Hand-over after my visit to the schools supplier.

They want a wheeled educational robot car kit for pupils aged about ten and up, who build it, program it, take it apart and build it again. They expect to sell 5,000 a year. It is a mid-priced product: cost matters, but it has to survive several classes.

What it must do:
- Drive on classroom floors at 0.5 m/s or more, also on a nearly flat battery.
- Turn right round in a lane 350 mm wide.
- Carry 200 g of the pupils' own additions up a 15 degree ramp and over its crest.
- Detect obstacles ahead and follow a dark line on the floor.
- Run three hours on a charge.

What it must fit:
- The schools' construction sets: holes at 10 mm pitch, M3 countersunk screws to ISO 10642. Pupils must be able to bolt these parts on all round.
- The schools' plain 18650 cells, 65 mm long, up to 18.6 mm in diameter, 2.5 Ah. They are charged in the chargers the schools own, outside the car.
- Their plug-in modules, with 8P8C and 4P4C modular plugs, and hobby servos with 2.54 mm connectors.
- A storage box: 210 mm long, 140 mm wide, 120 mm high. Ready to drive, without additions, it should weigh no more than 750 g.

What it must take:
- A hand that leans briefly on top with 50 N.
- A bump of 60 N against the front.
- A landing on one wheel at three times the car's weight.
- A knock of 100 N on one wheel from behind.

It is used indoors and dry, with the usual dust. Teachers want the electronics to be visible but out of reach of fingers, one switch that turns everything off, and ordinary hand tools for all repairs. Processes and suppliers are open.

**Design reasoning**

**What the ramp and the lane decide**

I start with the ramp. At the limits of the brief the car and its load weigh 0.95 kg. On 15 degrees that is 0.95 x 9.81 x 0.259 = 2.4 N of thrust. The speed asks for 0.5 m/s on a cell pack that is nearly empty.

The lane settles the steering. A car with steered front wheels, a 90 mm wheelbase and 30 degrees of lock turns its rear axle on a radius of 156 mm. With half the car's width added, its circle is over 430 mm, so it cannot turn in 350. Four driven wheels can turn on the spot, but they scrub. With a grip of 0.8 and wheels 45 mm fore and aft of the middle, each would need about 0.05 N m just to turn, and there would be four motors to pay for. Two driven wheels at the rear and a ball caster in front turn about the middle of the axle with no scrub. The farthest point, a front sensor can, sweeps a radius of 142 mm, so the car turns in 284.

The caster sits 90 mm ahead of the axle. A 15 degree crest rises up to 45 x 45 / 90 x 0.259 = 5.8 mm between them. With the axle at mid-height of a 50 mm frame, wheels of 60 mm would leave only 5 mm underneath. I take 85 mm, which leaves 17.5 mm for the caster and the line sensors.

**A frame that is itself a construction set**

A folded or cut chassis plate would be cheaper, but pupils would then build on a chassis and not build one. I make the frame from 10 mm square beams with countersunk holes every 10 mm: 70 wide, 130 long and 50 high. Beams that overlap at the corners would not lie in one plane, so corner blocks with 6 mm square pegs enter sockets in the beam ends. A slit lets one M3 screw clamp each socket on its peg.

The beams are ABS, moulded with four slides for the sockets, slits and cross holes. The corners are die-cast zinc, because the threads in a 6 mm peg must survive repeated building. Two pegs are cast. The third is a headed steel peg pressed into a cored seat, which keeps the block from being solid and porous. Where beams cross, most screws run into steel sleeve nuts pressed flush into one of them. Six square nuts lie in end sockets, which keep them from turning. Where a screw crosses an empty socket, a filler keeps the jaws from closing.

**Getting a motor into 25 mm**

Between the middle of the car and the inside of a rail there are 25 mm. A 130-size motor is 25 mm long before its shaft, so two cannot lie across the car in line. I lay them lengthwise and turn the drive with a crown gear. The stages are 10:32, 10:38 and 10:42, in all 51:1.

- Speed: 8,400 / 51 = 165 rpm, and a turn covers 267 mm, so 0.73 m/s without load at 7.4 V. With both cells at the 3.0 V cut-off it is 0.59.
- Torque: 0.0015 x 51 x 0.65 = 0.050 N m rated at each wheel. The driver chops at 0.43 A, which allows 0.086.
- Need: 0.051 N m a wheel at the brief's limit, and 0.049 at the 700 g I expect plus the load. A ramp is short, so this is enough.

The crown, second and output gears are moulded acetal and the motor pinion is hobbed brass. The wheel hangs 21.5 mm outside its outer bush. A landing at three times 750 g is 22 N and puts 22 x 21.5 / 6.1 = 78 MPa into the 4 mm shaft, and the 100 N knock about 350 MPa, so the shaft is hardened 420 stainless. It runs in two sintered bronze bushes. The outer one sits in a nose of the ABS gear case that reaches out between two drive beams. A stamped 2 mm steel plate ties the case to those beams.

**Wheels**

A zinc hub stops on the shaft's end and locks on a flat with a set screw. An ABS spider carries four rim quarters, with twenty holes for the grid's screws. The rim's own screws cross four of them, so sixteen are free for the pupils. A whole ring with a groove round the outside would need a mould with split slides all round; a quarter needs one slide outside and one inside. The price is four more screws a wheel. A natural rubber tyre with 16 lugs is stretched on.

**Power and electronics**

I budget 6 W on average. One cell gives 3.7 x 2.5 = 9.3 Wh, or an hour and a half. Two in series give 18.5 Wh and 3.1 hours. They lie in an ABS tray at the rear, under snap catches, with bays 18.9 mm wide. Ramps beside each plus contact lead the cell over its edge and end 0.4 mm behind its face. Ramps 0.7 mm proud of it would hold off a reversed cell, but plain cells often have flatter caps, some flush ones, and would be held off too. One reversed cell cancels its neighbour, and the inlet diode blocks two. The series link is a resettable strap fuse that holds 2.6 A, so it lies in every short across the pack.

One board carries the processor, motor driver, USB, radio, the jacks and headers, and two 5 V converters, with 2 A for servos and ports. The slide switch works a transistor that cuts drives and logic alike. The case is clear polycarbonate, so that the board can be seen. It stands on 10 mm risers that match the rail holes. The lid's mould core rises through every window, which saves slides.

The ranger is a bought ultrasonic module at the front. Its housing is clear polycarbonate, since ABS costs less but would hide its board. Two reflective sensors hang under a small board 23 mm behind the caster. There the crest rises 23 x 67 / 90 x 0.259 = 4.4 mm, and their tips are 4.9 mm above the floor. Midway between caster and axle they would touch. The board would lie bare under the frame, so clear polycarbonate covers above and below it are screwed together through it. The lower one ends 8.2 mm above the floor, and the crest rises 5.8 at most.

The battery pair runs between two posts under the tray, beneath the controller and over the front beam to a plug beside the switch. Motor and sensor leads drop from sockets at the controller's rear into the frame. A thin third lead joins the link between the cells to a socket beside them. That socket has three ways, so that no other plug fits, and a 1 kilohm resistor at the fuse holds a short of the lead to 4 mA.

**Building and mending it**

The lower ring comes first, then line sensor, caster and uprights, then the upper ring with the controller on it. Each drive unit moves in sideways between the rails and then rearward, inboard of the rear upright, and comes out the same way. The upper joints are tightened after that. Ranger, tray and wheels follow, and the cells go in last. A straight driver reaches the controller's screws through free holes in the lower rails.

At 5,000 cars a year there are 40,000 corners and as many red 50 mm beams, so moulds, dies and stamping tools pay. Screws, inserts, bushes, pins, motors, caster and connectors are bought.

**Check against the brief**

- Size: met, 183 x 120 x 104.5 mm in a box of 210 x 140 x 120.
- Mass: to be weighed. The parts add up to about 700 g against 750 allowed, more than the 650 I first assumed.
- Speed: met at 7.4 V, with 0.73 m/s free. On a nearly flat battery to be tested: it is 0.59 free at cut-off, from which the inlet diode, gear friction and rolling drag still take their share. Short of 0.5, the gear ratio must drop.
- Lane: met, 284 of 350 mm.
- Ramp with 200 g: the torque is met, 0.086 N m a wheel against 0.051. The crest is cleared by only 0.4 mm on paper. That, the grip, and a full-power start uphill that may lighten the nose, are to be tested. Grip and nose must first be worked out with the load at its worst place.
- Three hours: to be tested. On paper it is 3.1 hours at 6 W, and busy servos or a weak cell shorten it.
- Obstacle and line sensing: provided; range and threshold to be tested.
- Construction sets: met at the front, sides and rear, with three free holes or more on each; the top is taken up by controller and battery, and whether pupils need it too is still to be asked.
- Modules and servos: met, with two jacks of each kind and six servo places. Cells: met, 18.6 mm in bays of 18.9. The contact's face stands 0.3 + 2.0 = 2.3 mm out from the wall and the ramps 1.9 at most, so flat and flush caps reach it too. The contact's cone leaves the springs at the minus ends a rim of only 0.5 mm to grip, so their end coil is wound flat, and its hold is to be tested.
- Visible electronics, out of reach: met, apart from the headers and sockets that pupils plug into and the line board's trimmer. Controller, line board and ranger all lie behind clear polycarbonate.
- One switch: met; only the cell detectors stay live, on microamperes.
- Hand tools: met for all that is screwed. Riveted contacts and pressed or soldered motor parts are changed as whole trays and drive units.
- Hand on top: to be tested. I estimate that the lid starts to yield near 50 N if the load lasts; a brief lean should have about twice that. If it gives, the lid needs ribs.
- Front bump: to be tested. The sensor cans stand 1.4 mm proud of the housing, so a flat wall meets them first. The housing's eyes must grow by more than that, which the model doesn't have yet.
- Landing on one wheel: met at the shaft, with 78 MPa where hardened 420 bears over 1,000; the plastic case is to be tested.
- Knock on a wheel: to be tested. I estimate 37 MPa at the root of the case's nose against a yield of 42. It will not reliably survive a fall from a desk. That stays open: the nose needs a thicker root or a tougher plastic, and the supplier must say which falls count.
- Volume: met by the processes chosen: at a minute a shot, one cavity makes 40,000 beams in 670 hours. Cost: not costed; quotes and a target price are missing.
- Several classes, and dust: not shown. Sockets and screwed plastic must be rebuilt as often as the supplier expects, and the caster run in dust.

Two more trade-offs are mine. The pack has no protection chip, since one can stay asleep after a change of cells; the fuse and the cut-off do its work. A cut-off at 6.0 V for the pair would let a weak cell be drained far below 3.0 V while its neighbour keeps the pack above 6.0. Such a cell may burn when it is next charged, and a child could be burnt. So a detector watches each cell, and the first to fall to 3.0 V shuts down both converters and the motor driver. If the third lead is left unplugged, a resistor pulls the lower detector under 3.0 V, so the car stays off. And several steep shut-offs in tray, ranger housing and gear case need the toolmaker's eye before steel is cut. That is still missing: he has to say which of them must lean more, and by how much, and the model doesn't have it yet.

design.py (build123d, millimetres) builds the pieces and their assembly, and ends with product, the parts list, where each made piece names the folder of its shop programs. Its other words: bodies: what moves as one, the first standing still; joins: how the copies of a body hold; joints: a tree, each at 0 in the pose drawn; holds_by: the pair that keeps a setting, or hand, or load; stops: copies that meet at the end of a range; couples: gears, screws, belts and cables; rolls: how it runs on the floor; springs: their two ends; cables: drawn only; order: each copy with the way it comes from, and how far; show: about six seconds of the product at work; slack: loose by nature, but captive; along: threaded on before the wire is fixed; yearly: how many are made in a year; spec: the ratings, loads, sizes and flows of such a product; drives: what moves each axis. Part 1 of 3:

FILE: design.py
"""Two-wheel exploration car, screwed together from the beams of a 10 mm building system.

x runs across the car to its left, y rearward from the frame's front face, z up.
Heights of places on the car count from the underside of the frame; at() lifts them onto the floor.
"""
import math

from build123d import *


# ---- Building system
UNIT = 10
HALF = UNIT / 2
EDGE = 0.5
HOLE, CROSS_HOLE, COUNTERSINK = 4.7, 4.6, 7
SOCKET, SOCKET_DEPTH, SLIT, LEAD_IN = 6.05, 8.6, 1.3, 0.3
PEG, PEG_LENGTH, PEG_CORNER = 6, 8, 0.6
SPIGOT, SPIGOT_LENGTH, SPIGOT_GRIP, SPIGOT_SEAT = 5, 3, 0.1, 7  # knurled into the corner block
PEG_POCKET, PEG_POCKET_PLAY = 3.5, 0.02  # deeper than the spigot is long: the square clocks the peg before the knurl bites
PEG_COUNTERSINK = 4.4  # frees the screw's neck, so that its head draws the beam's jaw onto the peg
FILLER, FILLER_LENGTH = SOCKET + 0.08, SOCKET_DEPTH - 0.1
MARK, MARK_DEPTH = 2.8, 0.2  # ejector marks
M3, M3_CLEAR, M3_HEAD = 3, 3.4, 6.72  # ISO 10642 M3
SINK = (COUNTERSINK - M3_HEAD) / 2
SLEEVE, SLEEVE_LENGTH, SLEEVE_LEAD, SLEEVE_KNURL = HOLE, 8, 0.6, (-6.5, -1.5)  # the straight knurl stands 0.1 proud of the shank
SQUARE_NUT = (5.5, 2.4)
INSERT, INSERT_LENGTH = 4, 4  # heat-set insert M3
ST, ST_PILOT, ST_CLEAR = 2.2, 1.8, 2.5  # tapping screw ST2.2
DRAFT = 1

# ---- Frame
WIDE, LONG, HIGH = 7, 13, 5  # units
SIDES = (1, -1)  # left, right
RAIL_X = (WIDE - 1) * HALF
FRONT_Y, REAR_Y = HALF, LONG * UNIT - HALF  # the rear end is framed like the front
LOW_Z, TOP_Z = HALF, HIGH * UNIT - HALF
MEMBER_Y, BLOCK_Y, DRIVE_Y = 25, 75, 95
AXLE_Y, AXLE_Z = 115, HIGH * HALF

# ---- Wheel
TYRE_R, TYRE_ROOT, LUGS, LUG_TOP, LUG_BASE, LUG_ANGLES = 42.5, 39.5, 16, 9.5, 11.5, (13, 1)
CLEARANCE = TYRE_R - AXLE_Z
WHEEL_X, SPOKE_ANGLE = 55, -8
RIM_IN, RIM_OUT, RIM_GAP = 25, 35, 0.1
RIM_HOLES, RIM_HOLE, RIM_COUNTERSINK = (-35, -11.25, 0, 11.25, 35), 4.5, 6.4
GROOVE, GROOVE_DEPTH, TYRE_STRETCH = 5, 1, 0.7  # the tyre is drawn with its bore unstretched
SPIDER, SPIDER_BORE, SPIDER_SCREW_R, SPIDER_BACK = 5, 12, 10, -2
INSERT_RIB, INSERT_Z = 2, 1.5  # behind each spoke's end
KEY_Y, KEY, KEY_END = 4.4, (2.2, 3.2), 25.9  # two keys on each spoke keep its rim quarter from twisting
RIM_SCREW_R, RIM_SCREW_Z = 33.8, SPIDER_BACK + INSERT_Z  # its head lies under the tyre
WINDOW_APEX, WINDOW_ANGLE, WINDOW_NOSE = 3.3, 35, 9.2
HUB_D, HUB_LENGTH, HUB_LOBE, HUB_FLANGE, HUB_PILOT = 11, 16, 6.6, 5, 1.2
SET_SCREW_Z, SET_SCREW_ANGLE = -10.5, 45
HUB_DRILL, HUB_RECESS, HUB_RECESS_Z = 3.8, 6.4, -2.5  # the shaft's bore is blind

# ---- Gearmotor: x rearward from the output axis, z outward from the joint of the case
GEARBOX_X = 13.6
CASE_HALF, CASE_WALL, CASE_X, CASE_Y, CASE_CORNER = 8.8, 1.5, (-33, 14), 12, 2
MOTOR_FACE, MOTOR_LENGTH, MOTOR_CAP, MOTOR_D, MOTOR_FLATS = -30, 25, 4, 20.4, 15.4  # FK-130
CAP_BOSSES, CAP_BOSS = [(-5.2, s * 5.4) for s in SIDES], (2.8, 0.4)
MOTOR_BOSS, MOTOR_SHAFT, MOTOR_SHAFT_LENGTH, MOTOR_PLAY = 6.15, 2, 6.5, 0.1
M2, MOTOR_SCREWS = 2, ((0, 6), (0, -6))  # tapped in the face of the 130 motor
FLANGE, FLANGE_SIZE, FLANGE_LIP = 1, (14.2, 20.6), 1.4
MODULE, PRESSURE_ANGLE, SHIFT, BACKLASH = 0.4, 20, 0.4, 0.04
PINION_TEETH, CROWN_TEETH, SECOND_TEETH, OUTPUT_TEETH = 10, 32, 38, 42
SECOND_X = -MODULE * (PINION_TEETH + OUTPUT_TEETH) / 2
CROWN_X = SECOND_X - MODULE * (PINION_TEETH + SECOND_TEETH) / 2
PINION_LENGTH, KNURL = 4.4, 0.015  # the motor's shaft is knurled under the pinion
PINION_X = MOTOR_FACE + MOTOR_SHAFT_LENGTH - PINION_LENGTH  # a flat anvil presses it on until it stops on the shaft's end
CROWN_R, CROWN_Z, SECOND_Z, OUTPUT_Z = (6.2, 7.5), (-4, 4), (-1.3, 0.7, 6.7), (1.1, 6.6, 6.9)
PIN, PIN_LENGTH, PIN_BORE, PIN_BOSS, END_PLAY = 1.5, 14, 1.6, 3.8, 0.2
PINS, CROWN_SEAT = ((CROWN_X, -7), (SECOND_X, -4.9)), 0.03  # x and lower end; the crown's thrust holds it on its seat
SHAFT, JOURNAL, SHAFT_PLAY, SHAFT_FLAT = 4, 3, 0.04, 1.5
SHAFT_Z = (-10.6, -3.35, 24, 34)  # inner end, shoulder, start of the hub's flat, outer end
SHAFT_CHAMFER, SHAFT_LEAD = 0.3, (0.5, 1.2)  # the inner end's chamfer; depth and length of the outer end's
CLIP, CLIP_GROOVE = (2.3, 6, 0.6), (-9.6, -8.95)  # E-clip DIN 6799 2.3
INNER_BUSH, OUTER_BUSH, BUSH_GRIP = (JOURNAL, 6, 4), (SHAFT, 7, 4), 0.04  # ISO 2795 bushes, each against a floor
INNER_BUSH_Z, OUTER_BUSH_Z = -7.5, 15.9
NOSE_X, NOSE_Y, NOSE_CORNER, NOSE_END = (-7.5, 4.75), (-4.75, 4.75), 3, 21.2  # thick toward the front, where no beam or upright backs it
NOSE_PAD_X, NOSE_PAD_W = (-15.5, 13), 16  # the wall round the nose is filled out to the motor plate, between the tips of the plate's screws
GEAR_SLEEVE, GEAR_SLEEVE_BORE, GEAR_SLEEVE_END = 6.4, 4.1, OUTER_BUSH_Z - 0.6  # the output gear's sleeve keeps the outer bush in its seat
CASE_SCREW, CASE_SCREW_HEAD, CASE_SCREW_LENGTH, CASE_SINK = 2.5, 4.7, 18, 0.1
CASE_SCREWS, CASE_BOSS = ((-15.3, 9.35), (-15.3, -9.35), (11.4, 0)), 4.9
CASE_PEG, CASE_PEGS = 1.8, ((-24.6, 9.1), (8.4, -8.8))
PLATE, PLATE_X, PLATE_Y, PLATE_GAP, PLATE_WEB, NOSE_PLAY = 2, (-35, 15), 14.5, 5.5, -12, 0.1
COLLAR = 1  # drawn round each tapped hole; it enters the beam's countersink
PLATE_Z = RAIL_X - HALF - PLATE - GEARBOX_X
PLATE_SCREWS = [(x, y) for x in (-3 * UNIT, 0) for y in (UNIT, -UNIT)]
RATIO = CROWN_TEETH * SECOND_TEETH * OUTPUT_TEETH / PINION_TEETH**3
VOLTS, MOTOR_RPM, MOTOR_RATED, MOTOR_STALL, MOTOR_STALL_AMPS, EFFICIENCY = 7.4, 8400, 0.0015, 0.0055, 0.9, 0.65  # torques in N m
MOTOR_SENSE = 0.47  # ohms
MOTOR_LIMIT = 0.2 / MOTOR_SENSE  # amperes, at which the driver chops

# ---- Caster
CASTER_BALL, CASTER_FLANGE, CASTER_SCREW_X = 16, 1, 2 * UNIT
CASTER_DOME = ((14.6, -1), (14.2, -6), (11.6, -11.7), (5.2, -15.8))
BALL_Z = CASTER_BALL / 2 - CLEARANCE

# ---- Ultrasonic ranger: z forward from the frame's face, y up from the cans' axes
RANGER_Z, RANGER_W, RANGER_H, RANGER_DEPTH, RANGER_WALL, RANGER_CORNER = 27.6, 50, 24.6, 20, 1.6, 2.5
CAN, CAN_X, CAN_LENGTH, EYE_R, EYE_HEIGHT = 16, 13, 12.4, 11, 4
TAB_W, TAB, TAB_CORNER, TAB_Y = 30, 5, 4, TOP_Z - RANGER_Z
RANGER_BOARD, RANGER_BOARD_Z = (45, 20, 1.6), 11.4  # HC-SR04
RANGER_SCREWS = [(x * 20.5, y * 8) for x in SIDES for y in SIDES]
RANGER_HOLE, RANGER_ST, RANGER_PILOT, RANGER_SCREW_Z = 2, 1.7, 1.45, 1.5  # the module's own corner holes, and the tapping screws that pass them
RANGER_HEADER_Y, PLUG_NOTCH = -7, (22, -3.4)  # a keyed socket takes the place of its pin header; width and top of the fingers' room

# ---- Controller: x and y as on the car, z from the seam of the case
SEAM_Z, SHELL, SHELL_DRAFT = 66, 1.6, 3
SHELL_X, SHELL_Y, SHELL_CORNER = (-40.5, 40.5), (-1, 81.5), 5
DECK, ROOF, ROOF_Y = 10, 21, (5, 49.5)
RECESS_X, RECESS_ROWS = 21, ((DECK, 17.5), (14.5, 17.8), (ROOF, 25))
HUMPS = (((-38.5, -10.5), (62.5, 78), 13), ((-15, 19), (64, SHELL_Y[1]), 13.5))
REVEAL, FLUTE_Y, TONGUE_END = (0.5, 0.7), 31.6, 1.5  # depth and height of the groove along the seam; the tongue between the jacks
LID_RIB, SIDE_RIB_Y, SOCKET_RIB_X = 1, 66, 5.5
BASE_DEPTH, RISER, RISER_BORE, RISER_WEB = 6, 9.8, 6.6, 7
RISER_YS, RISER_SCREW_YS = range(15, 66, UNIT), (35, 55)  # a straight driver reaches the screws through the lower rails' free holes
SHELL_SCREWS = [(x * 34.5, y) for y in (5, 75.5) for x in SIDES]
BOARD_POSTS = ((-30, 31.7), (30, 31.7), (0, 22), (-22, 62), (22, 62))
BOARD, BOARD_Z, BOARD_X, BOARD_Y, BOARD_CORNER, BOARD_HOLE = 1.6, -0.6, (-38.3, 38.3), (1.2, 79.3), 3, 2.7
BOARD_TOP = BOARD_Z + BOARD
PITCH = 2.54
JACK_X, JACK_DEPTH, JACK_HEIGHT = 37.8, 14.6, 13.5
JACKS = {"RJ45": (20.2, 16, 11.9, 8, 11.43), "RJ9": (40.6, 11.2, 7.8, 4, 7.5)}  # y, width, width of the mouth, contacts, span of the pegs
JACK_PEG_HOLE, JACK_PEG_BACK, JACK_PINS = 3.2, 3.25, 6.35  # the board-lock pegs lie behind the mouth, the pins behind them
SERVO_HEADER, PORT_HEADERS, BUS_HEADER = (-11.8, 12), ((9.3, 12), (16.6, 12)), (-22, 69)
SWITCH, SWITCH_TRAVEL, POWER_SOCKET = (-8.6, 1.2), 2, (0.8, 0)
SWITCH_PINS_Y, SWITCH_LEGS, SWITCH_LEG_HOLE = SWITCH[1] + 2.2, 8.2, 1.5  # the frame of the SK-12D07 is soldered in by two legs
XH, PH = (2.5, 6.1, 7.5), (2, 4.8, 7.6)  # JST XH and PH side-entry sockets: pitch, height, depth
PLUG_GRIP = 1.8  # a plug stands so far out of its socket
SENSOR_SOCKETS, MOTOR_SOCKETS, REAR_SOCKET_Y = (-11.8, -0.8), (15, 8.2), SHELL_Y[1]  # the plugs' grips stand out of the case
TAP_SOCKET_X = -25.5  # for the lead from between the cells; it has three ways, so that no other plug fits
TERMINAL, USB_Y, USB_WINDOW = (23.6, 76), 57, 12
RADIO, RADIO_SOCKET_X, RADIO_HEIGHT = (-3, 35), -14.5, 11

# ---- Line sensor board: x and y as on the car
LINE_BOARD, LINE_X, LINE_Y, LINE_CHAMFER = 1.2, 33.5, (42.5, 68), 3.5
LINE_Z = -HALF - SLIT / 2  # in the blocks' slits, where two nuts clamp it onto the lower jaws
LINE_EAR, LINE_EAR_Y = 1, BLOCK_Y - 3 * HALF  # it widens inside the slits, to bear on their outer walls too
LINE_SCREWS = [(s * RAIL_X, BLOCK_Y - UNIT) for s in SIDES]
TRIMMER, LINE_HEADER = (14.5, 64), (4.5, 58.5)
REFLEX_SENSORS = [(s * 25, 48) for s in SIDES]  # so near the caster that they clear the crest of a 15 degree ramp
REFLEX_CLIPS, REFLEX_CLIP_HOLE = [(s * 1.9, 0) for s in SIDES], 2.5  # TCRT5000
REFLEX_PEG, REFLEX_PEG_HOLE = (2.45, 4.65), 1  # the TCRT5000's locating peg, seen from above; it lets the sensor in one way only
DRIVER_HOLES, DRIVER_HOLE = [(s * RAIL_X, RISER_SCREW_YS[1]) for s in SIDES], 4  # under the controller's rear screws
TRIMMER_HOLE = 2.4  # the trimmer is set from below
LINE_COVER, LINE_COVER_WALL, LINE_COVER_SEAT = 3.6, 1, 1.7  # clear covers above and below the board; the screws' heads are sunk into the lower one
LINE_COVER_SCREWS = [(s * 16, 56) for s in SIDES]
LINE_HOOD = (((-29.4, 29.4), (42.7, 52.7)), ((-24.5, 24.5), (47, 67.7)))  # over the sensors' legs ahead of the driver holes, and between the blocks
LINE_PAN = ((-21.7, 21.7), (42.7, 67.7))  # between the sensors

# ---- Battery tray: from the middle of its floor's underside
TRAY_Y, TRAY_FOOT = REAR_Y - UNIT, 2  # the leads pass between its feet
TRAY_L, TRAY_W, TRAY_FLOOR, TRAY_END, TRAY_SIDE, TRAY_DRAFT = 77, 42, 1.3, 2, 1.7, 0.6
TRAY_END_HEIGHT, TRAY_SIDE_HEIGHT, TRAY_PAD = 18.5, 14.5, 2
LIP_X, LIP = 14, ((19.5, 12), (18.2, 14.25), (18.6, TRAY_SIDE_HEIGHT))  # root, barb and top of the catch over each cell
RIB_X, RIB, RIB_HEIGHT = 24, 1.25, 14  # between the cells: it leaves 17.7 to each barb, so that the wall must give 0.7
RAMP_Y, RAMP, RAMP_PROUD, RAMP_Z = 4.8, 1.2, 1.8, 13  # two ramps beside each plus contact lead the cell over its edge, and end behind its face for flat caps
CELL_D, CELL_L, CELL_Y = 18.4, 65, 9.8  # 18650; its bay is 18.9 wide, for cells of up to 18.6
CELL_Z = TRAY_FLOOR + CELL_D / 2
CONTACT_X, CONTACT, CONTACT_W, TAG_LENGTH = TRAY_L / 2 - TRAY_END, 0.3, 7.4, 6
RECESS_D, RECESS_DEPTH = 9, 0.9
RIVET, RIVET_BORE, RIVET_HOLE, RIVET_HEAD, RIVET_FLANGE = 3, 2, 3.1, (5.78, 2), (4.4, 0.5)
RIVET_CROWN = (2.6, 1.5)  # the head's flat top, and the height of the cone round it
RIVET_GRIP = CONTACT + TRAY_END - RECESS_DEPTH
SPRING_D, SPRING_WIRE, SPRING_FREE = 6.75, 0.6, 10  # its end coil is wound flat, to grip the 0.5 mm rim of the rivet's head
SPRING_FITTED = 2 * (CONTACT_X - CONTACT) - RIVET_HEAD[1] - CELL_L
STRAP, STRAP_TAB, STRAP_X = (5.5, 23, 1), (4, 5), -18  # the resettable fuse that links the cells, under the floor
LEAD, LEAD_SLOT, LEAD_LANE, LEAD_GRIP_Y = 1.6, (7, 2.2), 20, -17.5  # a slot under each tag; two posts pinch the power leads

UPRIGHT = (Align.CENTER, Align.CENTER, Align.MIN)
CUT = Mode.SUBTRACT


# ======== Features that several pieces share
def polar(r, angle):
    return r * math.cos(math.radians(angle)), r * math.sin(math.radians(angle))


def lean(height, angle=DRAFT):
    return height * math.tan(math.radians(angle))


def drill_point(r):
    """How far a 118 degree point runs on beyond radius r."""
    return lean(r, 90 - 118 / 2)


def about(middle, size):
    return middle - size / 2, middle + size / 2


def inside(span, by):
    return span[0] + by, span[1] - by


def slab(x, y, z, mode=Mode.ADD):
    """A box over three spans."""
    with Locations((min(x), min(y), min(z))):
        Box(abs(x[1] - x[0]), abs(y[1] - y[0]), abs(z[1] - z[0]), align=Align.MIN, mode=mode)


def posts(spots, d, z, angle=0, mode=Mode.ADD):
    """Round bosses or holes of diameter d at z[0], which narrow toward z[1]."""
    height = abs(z[1] - z[0])
    for x, y in spots:
        with Locations(Plane((x, y, z[0]), x_dir=(1, 0, 0), z_dir=(0, 0, z[1] - z[0]))):
            if angle:
                Cone(d / 2, d / 2 - lean(height, angle), height, align=UPRIGHT, mode=mode)
            else:
                Cylinder(d / 2, height, align=UPRIGHT, mode=mode)


def drafted(x, y, z, corner, angle=DRAFT, edge=0):
    """A block with round corners that narrows from z[0] toward z[1], where its edge may be rounded."""
    with BuildPart() as block:
        with BuildSketch(Plane.XY.offset(z[0])):
            with Locations((sum(x) / 2, sum(y) / 2)):
                RectangleRounded(abs(x[1] - x[0]), abs(y[1] - y[0]), corner)
        extrude(amount=z[1] - z[0])
        if angle:
            draft(block.faces().filter_by(Plane.XY, reverse=True), Plane((0, 0, z[0]), z_dir=(0, 0, z[1] - z[0])), angle)
        if edge:
            fillet(block.edges().group_by(Axis.Z)[-1 if z[1] > z[0] else 0], edge)
    return block.part


def turned(*points):
    """A body of revolution about z through (radius, z) points."""
    with BuildPart() as body:
        with BuildSketch(Plane.XZ):
            Polygon(*points, align=None)
        revolve(axis=Axis.Z)
    return body.part


def waisted_hole(d, mouth=COUNTERSINK):
    """Through one unit along z, countersunk on both faces, and drafted from them to its diameter in the middle."""
    r = d / 2 + lean(HALF, 0.6)
    upper = [(r, HALF - (mouth / 2 - r)), (mouth / 2, HALF), (0, HALF)]
    return turned(*[(x, -z) for x, z in reversed(upper)], (d / 2, 0), *upper)


def blank(outline, thickness):
    """A flat piece through (x, y, corner radius) points."""
    with BuildPart() as flat:
        with BuildSketch() as sketch:
            Polygon(*[p[:2] for p in outline], align=None)
            for x, y, r in outline:
                fillet(sketch.vertices().sort_by_distance((x, y))[0], r)
        extrude(amount=thickness, dir=(0, 0, 1))
    return flat.part


def rounded_outline(x, y, corner):
    return [(x[i], y[j], corner) for i, j in ((1, 0), (1, 1), (0, 1), (0, 0))]


def key_socket(across_flats, depth):
    """A hexagon socket, down from z = 0."""
    with BuildSketch() as hexagon:
        RegularPolygon(across_flats / 2, 6, major_radius=False)
    extrude(hexagon.sketch, amount=-depth, mode=CUT)


# ======== Frame
def beam_stations(units):
    return [(i - (units - 1) / 2) * UNIT for i in range(units)]


def beam(units):
    """Along x. Countersunk holes cross in every inner unit; each end has a slit socket, locked through z."""
    length, stations = units * UNIT, beam_stations(units)
    upright_hole, cross_hole = waisted_hole(HOLE), waisted_hole(CROSS_HOLE)
    mouth = about(0, SOCKET + 2 * LEAD_IN)
    lead_in = drafted(mouth, mouth, (0, -EDGE), EDGE + LEAD_IN, 45)
    with BuildPart() as part:
        Box(length, UNIT, UNIT)
        fillet(part.edges(), EDGE)
        with Locations(*[(x, 0) for x in stations]):
            add(upright_hole, mode=CUT)
        with Locations(*[(x, 0) for x in stations[1:-1]]):
            add(cross_hole, rotation=(90, 0, 0), mode=CUT)
        for s in SIDES:
            with BuildSketch(Plane.YZ.offset(s * length / 2)):
                RectangleRounded(SOCKET, SOCKET, EDGE)
            extrude(amount=-s * SOCKET_DEPTH, mode=CUT)
            with Locations(Plane((s * length / 2, 0, 0), x_dir=(0, 1, 0), z_dir=(s, 0, 0))):
                add(lead_in, mode=CUT)
            with BuildSketch(Plane.XZ):
                with Locations((s * length / 2, 0)):
                    RectangleRounded(2 * SOCKET_DEPTH - 0.2, SLIT, 0.4)
            extrude(amount=UNIT, both=True, mode=CUT)
            posts([(s * (length / 2 - UNIT), -s * HALF / 2)], MARK, (HALF, HALF - MARK_DEPTH), mode=CUT)
    return part.part


def make_rail():
    return beam(LONG - 2)


def make_cross_member():
    return beam(WIDE)


def make_beam():
    return beam(WIDE - 2)


def make_upright():
    return beam(HIGH - 2)


def peg_pocket():
    mouth = about(0, PEG + PEG_POCKET_PLAY + 2 * lean(PEG_POCKET))
    return drafted(mouth, mouth, (HALF, HALF - PEG_POCKET), PEG_CORNER)


def corner_casting():
    """A cube with pegs toward +x and +y, parted at z = 0. Solid it would be porous, so the third peg is set into its cored seat."""
    pocket = peg_pocket()
    with BuildPart() as part:
        for s in SIDES:
            add(drafted(about(0, UNIT), about(0, UNIT), (0, s * HALF), EDGE + 0.2, 0.6, EDGE))
        for plane in (Plane.YZ, Plane.ZX):
            with BuildSketch(plane):
                RectangleRounded(PEG, PEG, PEG_CORNER)
            extrude(amount=HALF + PEG_LENGTH)
        chamfer(part.edges().group_by(Axis.X)[-1] + part.edges().group_by(Axis.Y)[-1], 0.4)
        add(pocket, mode=CUT)
        chamfer(part.faces().sort_by(Axis.Z)[-1].inner_wires()[0].edges(), LEAD_IN)
    return part.part


CORNER_HOLES = ((UNIT, 0), (0, UNIT))


def make_corner():
    r, floor = SPIGOT / 2, HALF - PEG_POCKET
    with BuildPart() as part:
        add(corner_casting())
        with Locations(*[Plane((x, y, -PEG / 2), z_dir=(0, 0, -1)) for x, y in CORNER_HOLES]):
            CounterSinkHole(M3 / 2, PEG_COUNTERSINK / 2, UNIT, 90)
        add(turned((0, floor), (r, floor), (r, HALF - SPIGOT_SEAT), (0, HALF - SPIGOT_SEAT - drill_point(r))), mode=CUT)
    return part.part


SPIGOT_PROFILE = [(r, z - PEG_POCKET) for r, z in ((0, -SPIGOT_LENGTH), ((SPIGOT + SPIGOT_GRIP) / 2 - 0.3, -SPIGOT_LENGTH), ((SPIGOT + SPIGOT_GRIP) / 2, 0.3 - SPIGOT_LENGTH),
                                                   ((SPIGOT + SPIGOT_GRIP) / 2, 0))]


def make_rail_peg():
    """The corner's third peg, pressed to the floor of its square pocket with the tapped hole upright."""
    with BuildPart() as part:
        add(turned(*SPIGOT_PROFILE, (0, -PEG_POCKET)))
        with BuildSketch(Plane.XY.offset(-PEG_POCKET)):
            RectangleRounded(PEG, PEG, PEG_CORNER)
        extrude(amount=PEG_POCKET + PEG_LENGTH)
        with Locations(*[Plane((s * PEG / 2, 0, HALF), z_dir=(s, 0, 0)) for s in SIDES]):
            CounterSinkHole(M3 / 2, PEG_COUNTERSINK / 2, PEG, 90)
    return part.part


SLEEVE_PROFILE = ((SLEEVE / 2 - 0.3, -SLEEVE_LENGTH), (SLEEVE / 2, SLEEVE_LEAD - SLEEVE_LENGTH), (SLEEVE / 2, (SLEEVE - M3_HEAD) / 2), (M3_HEAD / 2 - 0.2, -0.2), (M3_HEAD / 2 - 0.2, 0))


def make_sleeve_nut():
    """The countersunk nut that is pressed flush into a beam's hole; its knurl keeps it there and stops it turning."""
    with BuildPart() as part:
        add(turned((M3 / 2, 0), (M3 / 2, -SLEEVE_LENGTH), *SLEEVE_PROFILE))
    return part.part


def make_socket_filler():
    """Pushed to the floor of an end socket that has no peg, it bears the screw that crosses the slit."""
    floor = HALF - SOCKET_DEPTH
    with BuildPart() as part:
        for s in SIDES:
            with BuildSketch():
                with Locations((floor + FILLER_LENGTH / 2, 0)):
                    Rectangle(FILLER_LENGTH, FILLER)
            extrude(amount=s * FILLER / 2, taper=0.5)
        chamfer(part.edges().group_by(Axis.Z)[0] + part.edges().group_by(Axis.Z)[-1], 0.4)
        posts([(0, 0)], M3_CLEAR, about(0, FILLER), mode=CUT)
    return part.part


# ======== Wheel: z points outward
def spoke_keys(play=0):
    """On the spoke that points along x, about the middle of the spider's thickness."""
    with BuildPart() as keys:
        with Locations(Plane.YZ):
            for s in SIDES:
                add(drafted(about(s * KEY_Y, KEY[0] + 2 * play), about(0, KEY[1] + 2 * play), (RIM_IN - 1.5, KEY_END + play), 0.5))
    return keys.part


def make_rim_quarter():
    hole, key_seats = waisted_hole(RIM_HOLE, RIM_COUNTERSINK), spoke_keys(0.1)
    with BuildPart() as part:
        with BuildSketch():
            Circle(RIM_OUT)
            Circle(RIM_IN, mode=CUT)
            with Locations((RIM_GAP, 0)):
                Polygon((0, 0), polar(2 * RIM_OUT, -45), polar(2 * RIM_OUT, 45), align=None, mode=Mode.INTERSECT)
        extrude(amount=HALF, both=True)
        fillet(part.edges().filter_by(Axis.Z, reverse=True), EDGE)
        add(tyre_rib(RIM_OUT, GROOVE + 0.2, GROOVE_DEPTH), mode=CUT)
        with Locations((0, 0, SPIDER_BACK + SPIDER / 2)):
            add(key_seats, mode=CUT)
        with Locations(*[polar(RIM_OUT - HALF, a) for a in RIM_HOLES]):
            add(hole, mode=CUT)
        for s in SIDES:
            with BuildSketch(Plane.YZ.offset(RIM_OUT)):  # coring under the tyre
                with Locations((s * 11.5, 0)):
                    RectangleRounded(3.8, GROOVE - 0.2, 1)
            extrude(amount=-UNIT, taper=DRAFT, mode=CUT)
        with Locations(Plane((RIM_SCREW_R, 0, RIM_SCREW_Z), z_dir=(1, 0, 0))):
            add(turned((0, 2), (M3_HEAD / 2 + 0.1, 2), (M3_HEAD / 2 + 0.1, 0.1), (M3_CLEAR / 2, (M3_CLEAR - M3_HEAD) / 2), (M3_CLEAR / 2, -UNIT), (0, -UNIT)), mode=CUT)
    return part.part


def tyre_rib(seat, width, depth):
    """The ring by which the tyre keys into the rim."""
    floor = seat - depth
    return turned((floor, -width / 2), (seat + 0.5, -width / 2 - 0.5), (seat + 0.5, width / 2 + 0.5), (floor, width / 2))


def make_tyre():
    seat = RIM_OUT - TYRE_STRETCH
    with BuildPart() as part:
        with BuildSketch():
            Circle(TYRE_ROOT)
            with PolarLocations(0, LUGS):
                Polygon((TYRE_ROOT - 1, -LUG_BASE / 2), (TYRE_R, -LUG_TOP / 2), (TYRE_R + 1, 0), (TYRE_R, LUG_TOP / 2), (TYRE_ROOT - 1, LUG_BASE / 2), align=None)
            Circle(TYRE_R, mode=Mode.INTERSECT)
        extrude(amount=HALF, both=True)
        fillet(part.edges().group_by(Axis.Z)[0] + part.edges().group_by(Axis.Z)[-1], EDGE)
        add(turned((0, HALF), (RIM_OUT, HALF), (seat, HALF - TYRE_STRETCH), (seat, TYRE_STRETCH - HALF), (RIM_OUT, -HALF), (0, -HALF)), mode=CUT)
        add(tyre_rib(seat, GROOVE, GROOVE_DEPTH - 0.2))
    return part.part


def spider_windows():
    """The four windows between the spokes, with their draft."""
    with BuildPart() as windows:
        for angle in range(45, 360, 90):
            with BuildSketch(Plane.XY.offset(SPIDER).rotated((0, 0, angle))) as window:
                with Locations((WINDOW_APEX, 0)):
                    Polygon((0, 0), polar(RIM_OUT, -WINDOW_ANGLE), polar(RIM_OUT, WINDOW_ANGLE), align=None)
                fillet(window.vertices().sort_by(Axis.X)[0], WINDOW_NOSE)
            extrude(amount=-SPIDER, taper=DRAFT)
    return windows.part


def make_spider():
    rib = drafted((18.6, RIM_IN + 4), about(0, 6.8), (0, -INSERT_RIB), 2, 10, 1.2)
    keys = spoke_keys()
    with BuildPart() as part:
        Cylinder(RIM_IN, SPIDER, align=UPRIGHT)
        with PolarLocations(0, 4):
            add(rib)
        Cylinder(RIM_IN, 4 * SPIDER, mode=Mode.INTERSECT)
        add(spider_windows(), mode=CUT)
        with PolarLocations(0, 4), Locations((0, 0, SPIDER / 2)):
            add(keys)
        posts([(0, 0)], SPIDER_BORE + 2 * lean(SPIDER), (SPIDER, 0), DRAFT, CUT)
        posts([polar(SPIDER_SCREW_R, a) for a in range(0, 360, 90)], M3_CLEAR + 0.1, (SPIDER, 0), DRAFT, CUT)
        posts([polar(SPIDER_SCREW_R, a) for a in range(0, 360, 90)], COUNTERSINK, (SPIDER, SPIDER - 2), 45, CUT)
        posts([polar(2 * UNIT, a) for a in range(0, 360, 90)], MARK, (SPIDER, SPIDER - MARK_DEPTH), mode=CUT)
        coring = drafted((13.4, 18), about(0, 5.2), (0, SPIDER - 2), 1)
        with PolarLocations(0, 4):
            add(coring, mode=CUT)
            with Locations(Plane((RIM_IN, 0, INSERT_Z), z_dir=(-1, 0, 0))):  # for the inserts
                Cylinder(INSERT / 2, INSERT_LENGTH + 1.2, align=UPRIGHT, mode=CUT)
    return part.part


def hub_casting():
    """Four lobes hide behind the spokes."""
    with BuildPart() as part:
        posts([(0, 0)], HUB_D + 2 * lean(HUB_LENGTH), (0, -HUB_LENGTH), DRAFT)
        lobe = drafted((2, SPIDER_SCREW_R + HUB_LOBE / 2), about(0, HUB_LOBE), (0, -HUB_FLANGE), HUB_LOBE / 2 - 0.3)
        with PolarLocations(0, 4):
            add(lobe)
        r = SPIDER_BORE / 2 - 0.05
        add(turned((0, 0), (r, 0), (r, HUB_PILOT - 0.4), (r - 0.4, HUB_PILOT), (0, HUB_PILOT)))
        add(hub_recess(), mode=CUT)
    return part.part


def hub_recess():
    r = HUB_RECESS / 2
    return turned((0, HUB_PILOT), (r, HUB_PILOT), (r - 0.2, HUB_RECESS_Z + 0.5), (r - 0.7, HUB_RECESS_Z), (0, HUB_RECESS_Z))


HUB_FLOOR = GEARBOX_X + SHAFT_Z[-1] - WHEEL_X - SPIDER_BACK + drill_point((SHAFT - SHAFT_PLAY) / 2 - SHAFT_LEAD[0])


def make_hub():
    """Pushed home, it stops with the cone of its blind bore on the shaft's end."""
    r, drill = SHAFT / 2, HUB_DRILL / 2
    cone = HUB_FLOOR - drill_point(drill)
    with BuildPart() as part:
        add(hub_casting())
        add(turned((0, HUB_FLOOR), (drill, cone), (drill, cone - 0.5), (r, cone - 0.5), (r, 0.3 - HUB_LENGTH), (r + 0.3, -HUB_LENGTH), (0, -HUB_LENGTH)), mode=CUT)
        posts([polar(SPIDER_SCREW_R, a) for a in range(0, 360, 90)], M3, (0, -HUB_FLANGE), mode=CUT)
        with Locations(Plane((0, 0, SET_SCREW_Z), z_dir=(*polar(1, SET_SCREW_ANGLE), 0))):
            Cylinder(M3 / 2, HUB_D, align=UPRIGHT, mode=CUT)
    return part.part


# ======== Gearmotor
def half_tooth(teeth, shift, r):
    """Half the angle of an involute tooth at radius r, in degrees."""
    involute = lambda a: math.tan(a) - a
    pressure = math.radians(PRESSURE_ANGLE)
    base = MODULE * teeth / 2 * math.cos(pressure)
    thickness = MODULE * (math.pi / 2 + 2 * shift * math.tan(pressure)) - BACKLASH
    return math.degrees(thickness / (MODULE * teeth) + involute(pressure) - involute(math.acos(min(base / r, 1))))


def tip_radius(teeth, shift):
    return MODULE * (teeth / 2 + 1 + shift)


def gear_outline(teeth, shift):
    """Spur teeth, one of them on +x."""
    tip = tip_radius(teeth, shift)
    root = tip - 2.25 * MODULE
    radii = [root + (tip - root) * k / 6 for k in range(7)]
    foot = half_tooth(teeth, shift, root)
    with BuildSketch() as outline:
        with BuildLine():
            for k in range(teeth):
                middle, following = 360 * k / teeth, 360 * (k + 1) / teeth
                rising, falling = ([polar(r, middle + s * half_tooth(teeth, shift, r)) for r in radii] for s in (-1, 1))
                Spline(*rising)
                ThreePointArc(rising[-1], polar(tip, middle), falling[-1])
                Spline(*falling)
                ThreePointArc(falling[0], polar(root, (middle + following) / 2), polar(root, following - foot))
        make_face()
    return outline.sketch


def toothed(teeth, shift, z):
    extrude(gear_outline(teeth, shift).moved(Pos(0, 0, z[0])), amount=z[1] - z[0], dir=(0, 0, 1))


CROWN_ROOT = -tip_radius(PINION_TEETH, SHIFT) - 0.25 * MODULE


def crown_tooth_section(r):
    """At each radius the crown's tooth is the rack tooth that the pinion rolls on there."""
    rolling = r * PINION_TEETH / CROWN_TEETH
    slope = math.tan(math.acos(MODULE * CROWN_TEETH / 2 * math.cos(math.radians(PRESSURE_ANGLE)) / r))
    half = math.radians(180 / PINION_TEETH - half_tooth(PINION_TEETH, SHIFT, rolling)) * rolling - 1.5 * BACKLASH
    top = min(CROWN_ROOT + 2.25 * MODULE, (half - 0.1) / slope - rolling)
    with BuildSketch(Plane.YZ.offset(r)) as section:
        flank = [(half - slope * (z + rolling), z) for z in (CROWN_ROOT, top)]
        Polygon(*flank, *[(-y, z) for y, z in reversed(flank)], align=None)
    return section.sketch


def make_motor_pinion():
    with BuildPart() as part:
        toothed(PINION_TEETH, SHIFT, (0, PINION_LENGTH))
        posts([(0, 0)], MOTOR_SHAFT, (0, PINION_LENGTH), mode=CUT)
    return part.part


def make_crown_gear():
    with BuildPart() as tooth:
        loft([crown_tooth_section(r) for r in (CROWN_R[0], sum(CROWN_R) / 2, CROWN_R[1])], ruled=True)
    with BuildPart() as part:
        posts([(0, 0)], 2 * CROWN_R[1] + 0.2, (CROWN_Z[0], CROWN_ROOT))
        with PolarLocations(0, CROWN_TEETH):
            add(tooth.part)
        toothed(PINION_TEETH, SHIFT, (CROWN_ROOT, CROWN_Z[1]))
        posts([(0, 0)], PIN_BORE, CROWN_Z, mode=CUT)
    return part.part


def make_second_gear():
    with BuildPart() as part:
        toothed(SECOND_TEETH, -SHIFT, SECOND_Z[:2])
        toothed(PINION_TEETH, SHIFT, SECOND_Z[1:])
        posts([(0, 0)], PIN_BORE, SECOND_Z[::2], mode=CUT)
    return part.part


WEB_R = (3.9, 6.1)


def make_output_gear():
    with BuildPart() as part:
        toothed(OUTPUT_TEETH, -SHIFT, OUTPUT_Z[:2])
        posts([(0, 0)], 2 * WEB_R[0], OUTPUT_Z[1:])
        add(turned((WEB_R[0], OUTPUT_Z[1]), (WEB_R[0] + 0.1, OUTPUT_Z[0] + 2), (WEB_R[1] - 0.1, OUTPUT_Z[0] + 2), (WEB_R[1], OUTPUT_Z[1])), mode=CUT)
        with BuildSketch(Plane.XY.offset(OUTPUT_Z[0])):  # pressed on, and driven by the flat
            Circle((SHAFT - SHAFT_PLAY - 0.08) / 2)
            with Locations((SHAFT_FLAT, 0)):
                Rectangle(SHAFT, SHAFT, align=(Align.MIN, Align.CENTER), mode=CUT)
        extrude(amount=OUTPUT_Z[2] - OUTPUT_Z[0], mode=CUT)
        posts([(0, 0)], GEAR_SLEEVE, (OUTPUT_Z[2], GEAR_SLEEVE_END), 0.6)
        posts([(0, 0)], GEAR_SLEEVE_BORE + 2 * lean(GEAR_SLEEVE_END - OUTPUT_Z[2], 0.6), (GEAR_SLEEVE_END, OUTPUT_Z[2]), 0.6, CUT)
    return part.part


SHAFT_FLATS = ((SHAFT_Z[1], OUTPUT_Z[2]), SHAFT_Z[2:])


def make_output_shaft():
    small, large, c = (JOURNAL - SHAFT_PLAY) / 2, (SHAFT - SHAFT_PLAY) / 2, SHAFT_CHAMFER
    start, shoulder, _, end = SHAFT_Z
    with BuildPart() as part:
        add(turned((0, start), (small - c, start), (small, start + c), (small, shoulder), (large, shoulder), (large, end - SHAFT_LEAD[1]), (large - SHAFT_LEAD[0], end), (0, end)))
        posts([(0, 0)], SHAFT, CLIP_GROOVE, mode=CUT)
        posts([(0, 0)], CLIP[0], CLIP_GROOVE)
        for z in SHAFT_FLATS:
            slab((SHAFT_FLAT, SHAFT), about(0, SHAFT), z, CUT)
    return part.part


def motor_section(play=0):
    with BuildSketch() as section:
        Circle((MOTOR_D + play) / 2)
        Rectangle(MOTOR_FLATS + play, MOTOR_D + 1, mode=Mode.INTERSECT)
    return section.sketch


FLANGE_OUTLINE = rounded_outline(about(0, FLANGE_SIZE[0]), about(0, FLANGE_SIZE[1]), 0.6)
FLANGE_HOLES = [((0, 0), MOTOR_BOSS + MOTOR_PLAY), *[(spot, M2 + 0.3) for spot in MOTOR_SCREWS]]


def make_motor_flange():
    """Screwed to the motor's face; a slot in both halves of the case takes its corners."""
    with BuildPart() as part:
        add(blank(FLANGE_OUTLINE, FLANGE))
        for spot, d in FLANGE_HOLES:
            posts([spot], d, (0, FLANGE), mode=CUT)
    return part.part


MOTOR_PLACE = Plane((MOTOR_FACE, 0, 0), x_dir=(0, 0, -1), z_dir=(1, 0, 0)).location


def motor_seat():
    """The collar that locates the motor's can."""
    with BuildPart() as seat:
        extrude(motor_section(MOTOR_PLAY), amount=-HALF)
    return seat.part.moved(MOTOR_PLACE)


def case_outside(side):
    return drafted(CASE_X, about(0, 2 * CASE_Y), (0, side * CASE_HALF), CASE_CORNER, edge=0.7)


def case_half(side, pin_bosses):
    """What both halves of the gear case share; pin_bosses: where the bosses end under the two cluster gears."""
    floor, lip = side * (CASE_HALF - CASE_WALL), MOTOR_FACE + FLANGE + FLANGE_LIP
    with BuildPart() as part:
        add(case_outside(side))
        add(drafted((lip, CASE_X[1] - CASE_WALL), about(0, 2 * (CASE_Y - CASE_WALL)), (0, floor), 1), mode=CUT)
        add(drafted((MOTOR_FACE + FLANGE / 2, lip + 1), about(0, 16.8), (0, floor), 0.3), mode=CUT)
        add(drafted(about(MOTOR_FACE + FLANGE / 2, FLANGE + 0.26), about(0, FLANGE_SIZE[1] + 0.5), (0, floor), 0.2, 0.6), mode=CUT)
        add(motor_seat(), mode=CUT)
        posts(CASE_SCREWS, CASE_BOSS, (floor, 0), 0.6)
        posts(CASE_PEGS, 4.3, (floor, 0), 0.6)
        for (x, _), end in zip(PINS, pin_bosses):
            posts([(x, 0)], PIN_BOSS, (floor, end), 0.6)
    return part.part


def make_inner_case():
    top, seat = INNER_BUSH_Z + INNER_BUSH[2], (INNER_BUSH[1] - BUSH_GRIP) / 2
    with BuildPart() as part:
        add(case_half(-1, (CROWN_Z[0] - CROWN_SEAT, SECOND_Z[0] - END_PLAY)))
        posts([(0, 0)], INNER_BUSH[1] + 2 * CASE_WALL, (CASE_WALL - CASE_HALF, top), DRAFT)
        add(turned((0, top), (seat + 0.3, top), (seat, top - 0.3), (seat, INNER_BUSH_Z), (0, INNER_BUSH_Z)), mode=CUT)
        posts([(0, 0)], JOURNAL + 0.4, (INNER_BUSH_Z, -CASE_HALF), mode=CUT)
        for x, z in PINS:
            posts([(x, 0)], PIN, (0, z), mode=CUT)
        posts(CASE_PEGS, CASE_PEG, (0, 2), DRAFT)
        posts(CASE_SCREWS, 0.84 * CASE_SCREW, (0, CASE_WALL - CASE_HALF), 0.6, CUT)
    return part.part


def make_outer_case():
    floor, seat, lip = CASE_HALF - CASE_WALL, (OUTER_BUSH[1] - BUSH_GRIP) / 2, OUTER_BUSH_Z + OUTER_BUSH[2]
    with BuildPart() as part:
        add(case_half(1, (CROWN_Z[1] + 2 * END_PLAY, SECOND_Z[2] + END_PLAY)))
        add(drafted(NOSE_X, NOSE_Y, (CASE_HALF, NOSE_END), NOSE_CORNER, 0.6))
        add(drafted(NOSE_PAD_X, about(0, NOSE_PAD_W), (CASE_HALF, PLATE_Z), 1))
        add(turned((0, floor), (seat + 0.17, floor), (seat + 0.07, OUTER_BUSH_Z - 0.4), (seat, OUTER_BUSH_Z), (seat, lip), (0, lip)), mode=CUT)
        posts([(0, 0)], SHAFT + 0.6, (lip, NOSE_END), mode=CUT)
        posts(CASE_SCREWS, CASE_BOSS, (CASE_HALF - 1, PLATE_Z))
        posts([(CROWN_X, 0)], PIN, (0, PINS[0][1] + PIN_LENGTH + END_PLAY), mode=CUT)
        posts([(SECOND_X, 0)], PIN, (0, PLATE_Z), mode=CUT)  # the motor plate shuts this one
        posts(CASE_PEGS, CASE_PEG + 0.15, (0, 2.5), mode=CUT)
        posts(CASE_SCREWS, CASE_SCREW + 0.4, (0, PLATE_Z), 0.6, CUT)
    return part.part


PLATE_OUTLINE = [(PLATE_X[1], -PLATE_Y, 5), (PLATE_X[1], PLATE_Y, 5), (PLATE_X[0], PLATE_Y, 2), (PLATE_X[0], PLATE_GAP, 2), (PLATE_WEB, PLATE_GAP, 2),
                 (PLATE_WEB, -PLATE_GAP, 2), (PLATE_X[0], -PLATE_GAP, 2), (PLATE_X[0], -PLATE_Y, 2)]  # x, y, corner radius
NOSE_SLOT = rounded_outline(inside(NOSE_X, -NOSE_PLAY), inside(NOSE_Y, -NOSE_PLAY), NOSE_CORNER)


def make_motor_plate():
    """Its two arms lie behind the drive beams."""
    with BuildPart() as part:
        add(blank(PLATE_OUTLINE, PLATE))
        add(blank(NOSE_SLOT, PLATE), mode=CUT)
        posts(PLATE_SCREWS, M3 + PLATE, (PLATE, PLATE + COLLAR))
        posts(PLATE_SCREWS, M3, (0, PLATE + COLLAR), mode=CUT)
        with Locations(*[(x, y, PLATE) for x, y in CASE_SCREWS]):
            CounterSinkHole(CASE_SCREW / 2 + 0.1, CASE_SCREW_HEAD / 2 + CASE_SINK, PLATE, 90)
    return part.part


# ======== Ultrasonic ranger
def ranger_outside():
    return drafted(about(0, RANGER_W), about(0, RANGER_H), (0, RANGER_DEPTH), RANGER_CORNER, edge=1)


def ranger_room():
    return drafted(about(0, RANGER_W - 2 * RANGER_WALL), about(0, RANGER_H - 2 * RANGER_WALL), (0, RANGER_DEPTH - RANGER_WALL), RANGER_CORNER - RANGER_WALL)


def tab_notch():
    return drafted(about(0, TAB_W + 0.3), (0, RANGER_H), (0, TAB + 0.15), 0.5)


def make_ranger_housing():
    front, floor = RANGER_DEPTH + EYE_HEIGHT, RANGER_DEPTH - RANGER_WALL
    eyes = [(s * CAN_X, 0) for s in SIDES]
    with BuildPart() as eye:
        with BuildSketch(Plane.XZ):
            with BuildLine():
                Polyline((CAN / 2 + 0.5, front), (0, front), (0, floor), (EYE_R, floor), (EYE_R, RANGER_DEPTH - 0.5))
                RadiusArc((EYE_R, RANGER_DEPTH - 0.5), (CAN / 2 + 0.5, front), -6)
            make_face()
        revolve(axis=Axis.Z)
    with BuildPart() as part:
        add(ranger_outside())
        with Locations(*eyes):
            add(eye.part)
        for s in SIDES:  # the eyes are squared off toward each other
            add(drafted((s * 0.9, s * CAN_X), about(0, 16), (floor, front - 0.6), 3.5, 6, 2))
        add(ranger_room(), mode=CUT)
        posts(eyes, CAN + 0.3, (floor, front), 0.6, CUT)
        for x, y in RANGER_SCREWS:  # bosses in the corners
            add(drafted((x - math.copysign(2.3, x), math.copysign(RANGER_W / 2 - 1, x)), (y - math.copysign(2.3, y), math.copysign(RANGER_H / 2 - 1, y)), (floor, RANGER_BOARD_Z + RANGER_BOARD[2]), 1.6))
        posts(RANGER_SCREWS, RANGER_PILOT, (RANGER_BOARD_Z, floor), mode=CUT)
        add(tab_notch(), mode=CUT)
    return part.part


def ranger_back():
    gap = 2 * (RANGER_WALL + 0.2)
    return drafted(about(0, RANGER_W - gap), about(0, RANGER_H - gap), (0, TAB), 1)


def make_ranger_bracket():
    """The tab runs on as the housing's ribbed back, which takes a bump."""
    with BuildPart() as part:
        add(ranger_back())
        add(drafted(about(0, TAB_W), (0, TAB_Y + HALF), (0, TAB), TAB_CORNER, edge=0.8))
        posts(RANGER_SCREWS, 4.6, (TAB, RANGER_BOARD_Z), 0.6)
        posts(RANGER_SCREWS, RANGER_HOLE + 0.2, (RANGER_BOARD_Z, 0), 0.6, CUT)
        for x, y in RANGER_SCREWS:
            add(drafted(about(x + math.copysign(2, x), 8.8), about(y + math.copysign(2, y), 8.8), (0, RANGER_SCREW_Z), 2), mode=CUT)
        add(drafted(about(0, PLUG_NOTCH[0]), (-RANGER_H, PLUG_NOTCH[1]), (0, TAB), 1), mode=CUT)
        for s in SIDES:
            for x, low in ((3, -1.8), (9.2, -1.8), (14.8, -8.8)):
                add(drafted(about(s * x, 3.8), (low, 7.5), (0, TAB - RANGER_WALL), 0.8), mode=CUT)
            add(drafted(about(s * HALF, 2.2), about(TAB_Y, 6.4), (0, TAB - RANGER_WALL), 0.8), mode=CUT)
        posts([(0, TAB_Y)], HOLE + 0.3, (TAB, 0), DRAFT, CUT)
        with Locations(*[(s * UNIT, TAB_Y, TAB) for s in SIDES]):
            CounterSinkHole(M3_CLEAR / 2, COUNTERSINK / 2, TAB, 90)
    return part.part


# ======== Controller
def lid_form(inset):
    """The lid's outside, or with the wall as inset the room in it."""
    def block(x, y, top, corner, edge):
        return drafted(inside(x, inset), inside(y, inset), (0, top - inset), corner - inset, SHELL_DRAFT, edge)

    with BuildPart() as roof:
        add(block(SHELL_X, ROOF_Y, ROOF, 3.2, 0))
        for z, y in RECESS_ROWS:
            with BuildSketch(Plane.XY.offset(z - inset)):
                with Locations((0, y + 1.2 * inset)):
                    Rectangle(2 * (RECESS_X + inset - lean(ROOF - z, 2)), 3 * UNIT, align=(Align.CENTER, Align.MAX))
        loft(ruled=True, mode=CUT)
        if not inset:
            fillet(roof.edges().group_by(Axis.Z)[-1], 1.2)
    with BuildPart() as form:
        add(block(SHELL_X, SHELL_Y, DECK, SHELL_CORNER, 0.4 if inset else 1.5))
        add(roof.part)
        for x, y, top in HUMPS:
            add(block(x, y, top, 3.2, 0 if inset else 1.5))
        if not inset:
            for s in SIDES:  # a flute between the jacks
                with Locations((s * (SHELL_X[1] + 0.3), FLUTE_Y, 4)):
                    with Locations(Rot(0, -s * (SHELL_DRAFT + 0.5), 0)):
                        Cylinder(1, ROOF, align=UPRIGHT, mode=CUT)
    return form.part


def wall_window(plane, middle, width, top, corner=1):
    """A window through a wall of the lid, open to the seam."""
    with BuildSketch(plane) as window:
        with Locations((middle, -1)):
            Trapezoid(width + 2 * lean(top), top + 1, 90 - DRAFT, align=(Align.CENTER, Align.MIN))
        fillet(window.vertices().group_by(Axis.Y)[-1], corner)
    extrude(window.sketch, amount=2.8, both=True, mode=CUT)


def lid_rib(x, y, foot):
    """Hangs from the lid's inside down to foot."""
    return drafted(x, y, (ROOF - 1, foot), 0.3, 0.6)

def make_lid():
    outside, rib = lid_form(0), LID_RIB + 2 * lean(ROOF - DECK, 0.6)
    jack_windows = [about(y, width + 0.4) for y, width, *_ in JACKS.values()]
    with BuildPart() as bosses:
        posts(SHELL_SCREWS, 5 + 2 * lean(ROOF, 0.6), (ROOF - 1, BOARD_TOP), 0.6)
        add(lid_rib(about(SOCKET_RIB_X, rib), (SHELL_Y[0], 9), BOARD_TOP + 0.2))
        for s in SIDES:
            add(lid_rib((s * (SHELL_X[1] - 4), s * SHELL_X[1]), about(SIDE_RIB_Y, rib), BOARD_TOP + 0.2))
            for z, reach, thickness in ((TONGUE_END + 2, SHELL + 0.6, LID_RIB - 0.2), (ROOF - 1, 7, rib)):  # a gusset behind the tongue
                with BuildSketch(Plane.XY.offset(z)):
                    with Locations((s * (SHELL_X[1] - reach / 2), FLUTE_Y)):
                        Rectangle(reach, thickness)
            loft(ruled=True)
        add(outside, mode=Mode.INTERSECT)
    with BuildPart() as part:
        add(outside)
        add(lid_form(SHELL), mode=CUT)
        add(bosses.part)
        posts(SHELL_SCREWS, ST_PILOT + 0.1, (BOARD_TOP, DECK - SHELL), mode=CUT)
        with BuildSketch():
            with Locations((0, sum(SHELL_Y) / 2)):
                Rectangle(2 * SHELL_X[1] + 2, SHELL_Y[1] - SHELL_Y[0] + 2)
                RectangleRounded(2 * (SHELL_X[1] - REVEAL[0]), SHELL_Y[1] - SHELL_Y[0] - 2 * REVEAL[0], SHELL_CORNER - REVEAL[0], mode=CUT)
        extrude(amount=REVEAL[1], mode=CUT)
        for s in SIDES:
            for y in jack_windows:
                wall_window(Plane.YZ.offset(s * SHELL_X[1]), sum(y) / 2, y[1] - y[0], BOARD_TOP + JACK_HEIGHT + 0.5, 2)
            with BuildSketch(Plane.YZ.offset(s * SHELL_X[1])):  # the tongue ends round, short of the seam
                tongue = jack_windows[1][0] - jack_windows[0][1]
                with Locations((FLUTE_Y, TONGUE_END + tongue / 2)):
                    Rectangle(tongue, tongue, align=(Align.CENTER, Align.MAX))
                    Circle(tongue / 2 - 0.05, mode=CUT)
            extrude(amount=2.8, both=True, mode=CUT)
        wall_window(Plane.YZ.offset(SHELL_X[1]), USB_Y, USB_WINDOW, 6)
        wall_window(Plane.XZ.offset(-SHELL_Y[0]), SWITCH[0], 8.6, 7)
        wall_window(Plane.XZ.offset(-SHELL_Y[0]), POWER_SOCKET[0], 7.8, 7.6)
        wall_window(Plane.XZ.offset(-SHELL_Y[1]), 0.6, 35.6, 6.5)  # for the motor and sensor plugs
        wall_window(Plane.XZ.offset(-SHELL_Y[1]), TAP_SOCKET_X, 8.8, 6.5)
        for (x, y), columns, rows in ((SERVO_HEADER, 6, 3), *[(spot, 2, 3) for spot in PORT_HEADERS]):
            slab(about(x, columns * PITCH + 0.5), about(y, rows * PITCH + 0.4), (DECK - SHELL - 1, DECK + 1), CUT)
        slab(about(BUS_HEADER[0], 7 * PITCH + 0.6), about(BUS_HEADER[1], 2 * PITCH + 1), (DECK, ROOF), CUT)
        add(drafted(about(TERMINAL[0] + 0.6, 8.4), (TERMINAL[1] - 2, SHELL_Y[1] + 3), (-1, DECK + 1), 0.8), mode=CUT)
    return part.part


def base_room():
    return drafted(inside(SHELL_X, SHELL), inside(SHELL_Y, SHELL), (0, SHELL - BASE_DEPTH), SHELL_CORNER - SHELL, SHELL_DRAFT, 0.6)


BASE_SCREW_Z = BOARD_Z - 2


def usb_notch():
    """Room for the plug's grip."""
    return drafted(about(SHELL_X[1], 6), about(USB_Y, USB_WINDOW), (0, -2.2), 0.5)


def make_base():
    """A shallow tray on two rows of hollow risers that match the rails' holes."""
    floor, foot = SHELL - BASE_DEPTH, -BASE_DEPTH - UNIT
    outside = drafted(SHELL_X, SHELL_Y, (0, -BASE_DEPTH), SHELL_CORNER, SHELL_DRAFT, 2)
    with BuildPart() as pads:
        for x, y in SHELL_SCREWS:
            out_x, out_y = math.copysign(1, x), math.copysign(1, y - sum(SHELL_Y) / 2)
            add(drafted((x - 3.7 * out_x, x + 9 * out_x), (y - 3.7 * out_y, y + 9 * out_y), (floor, BOARD_Z), 3))
        add(outside, mode=Mode.INTERSECT)
    with BuildPart() as part:
        add(outside)
        add(base_room(), mode=CUT)
        add(usb_notch(), mode=CUT)
        add(pads.part)
        posts(BOARD_POSTS, 2.4, (floor, BOARD_Z), DRAFT)
        posts(SHELL_SCREWS, 4.9, (-BASE_DEPTH, BASE_SCREW_Z), DRAFT, CUT)
        posts(SHELL_SCREWS, ST_CLEAR, (BASE_SCREW_Z, BOARD_Z), mode=CUT)
        for x in (RAIL_X, -RAIL_X):
            add(drafted(about(x, RISER_WEB), (RISER_YS[0] - 1, RISER_YS[-1] + 1), (-BASE_DEPTH, foot), 1, 0.6))
            posts([(x, y) for y in RISER_YS], RISER, (-BASE_DEPTH, foot), 0.6)
            posts([(x, y) for y in RISER_YS if y not in RISER_SCREW_YS], RISER_BORE, (foot, -BASE_DEPTH), DRAFT, CUT)
            posts([(x, y) for y in RISER_SCREW_YS], INSERT, (foot, foot + INSERT_LENGTH + 0.5), 0.6, CUT)
            posts([(x, y) for y in RISER_SCREW_YS], M3_CLEAR + 0.2, (foot, -BASE_DEPTH), DRAFT, CUT)
    return part.part


def make_main_board():
    with BuildPart() as part:
        with BuildSketch():
            with Locations((0, sum(BOARD_Y) / 2)):
                RectangleRounded(BOARD_X[1] - BOARD_X[0], BOARD_Y[1] - BOARD_Y[0], BOARD_CORNER)
        extrude(amount=BOARD)
        posts(SHELL_SCREWS, BOARD_HOLE, (0, BOARD), mode=CUT)
        posts([(x, SWITCH_PINS_Y) for x in about(SWITCH[0], SWITCH_LEGS)], SWITCH_LEG_HOLE, (0, BOARD), mode=CUT)
        for y, *_, span in JACKS.values():
            posts([(s * (JACK_X - JACK_PEG_BACK), peg_y) for s in SIDES for peg_y in about(y, span)], JACK_PEG_HOLE, (0, BOARD), mode=CUT)
    return part.part


LINE_HOLE = 3.2
LINE_OUTLINE = [(s * x, y) for s in SIDES for x, y in ((LINE_X - LINE_CHAMFER, LINE_Y[0]), (LINE_X, LINE_Y[0] + LINE_CHAMFER), (LINE_X, LINE_EAR_Y),
                                                       (LINE_X + LINE_EAR, LINE_EAR_Y + LINE_EAR), (LINE_X + LINE_EAR, LINE_Y[1] - LINE_EAR), (LINE_X, LINE_Y[1]))[::s]]


def make_line_board():
    with BuildPart() as part:
        with BuildSketch():
            Polygon(*LINE_OUTLINE, align=None)
        extrude(amount=LINE_BOARD)
        posts(LINE_SCREWS, LINE_HOLE, (0, LINE_BOARD), mode=CUT)
        posts([TRIMMER], TRIMMER_HOLE, (0, LINE_BOARD), mode=CUT)
        posts(LINE_COVER_SCREWS, BOARD_HOLE, (0, LINE_BOARD), mode=CUT)
        posts(DRIVER_HOLES, DRIVER_HOLE, (0, LINE_BOARD), mode=CUT)
        with Locations(*REFLEX_SENSORS):
            posts(REFLEX_CLIPS, REFLEX_CLIP_HOLE, (0, LINE_BOARD), mode=CUT)
            posts([REFLEX_PEG], REFLEX_PEG_HOLE, (0, LINE_BOARD), mode=CUT)
    return part.part


def make_line_hood():
    """Over the line board; its socket and trimmer stand out through the roof."""
    wall, roof = LINE_COVER_WALL, LINE_COVER - LINE_COVER_WALL
    with BuildPart() as part:
        for x, y in LINE_HOOD:
            add(drafted(x, y, (0, LINE_COVER), 1.5))
        for x, y in LINE_HOOD:
            add(drafted(inside(x, wall), inside(y, wall), (0, roof), 0.5), mode=CUT)
        for end in (0, 7.4):
            posts(LINE_COVER_SCREWS, 5, (roof, end), DRAFT)
        posts(LINE_COVER_SCREWS, ST_PILOT + 0.1, (0, 6.9), mode=CUT)
        slab(about(LINE_HEADER[0], 13), about(LINE_HEADER[1], 6.6), (0, LINE_COVER + 1), CUT)
        slab(about(TRIMMER[0], 7.2), (TRIMMER[1] - 3.6, LINE_Y[1] + 1), (0, LINE_COVER + 1), CUT)
    return part.part
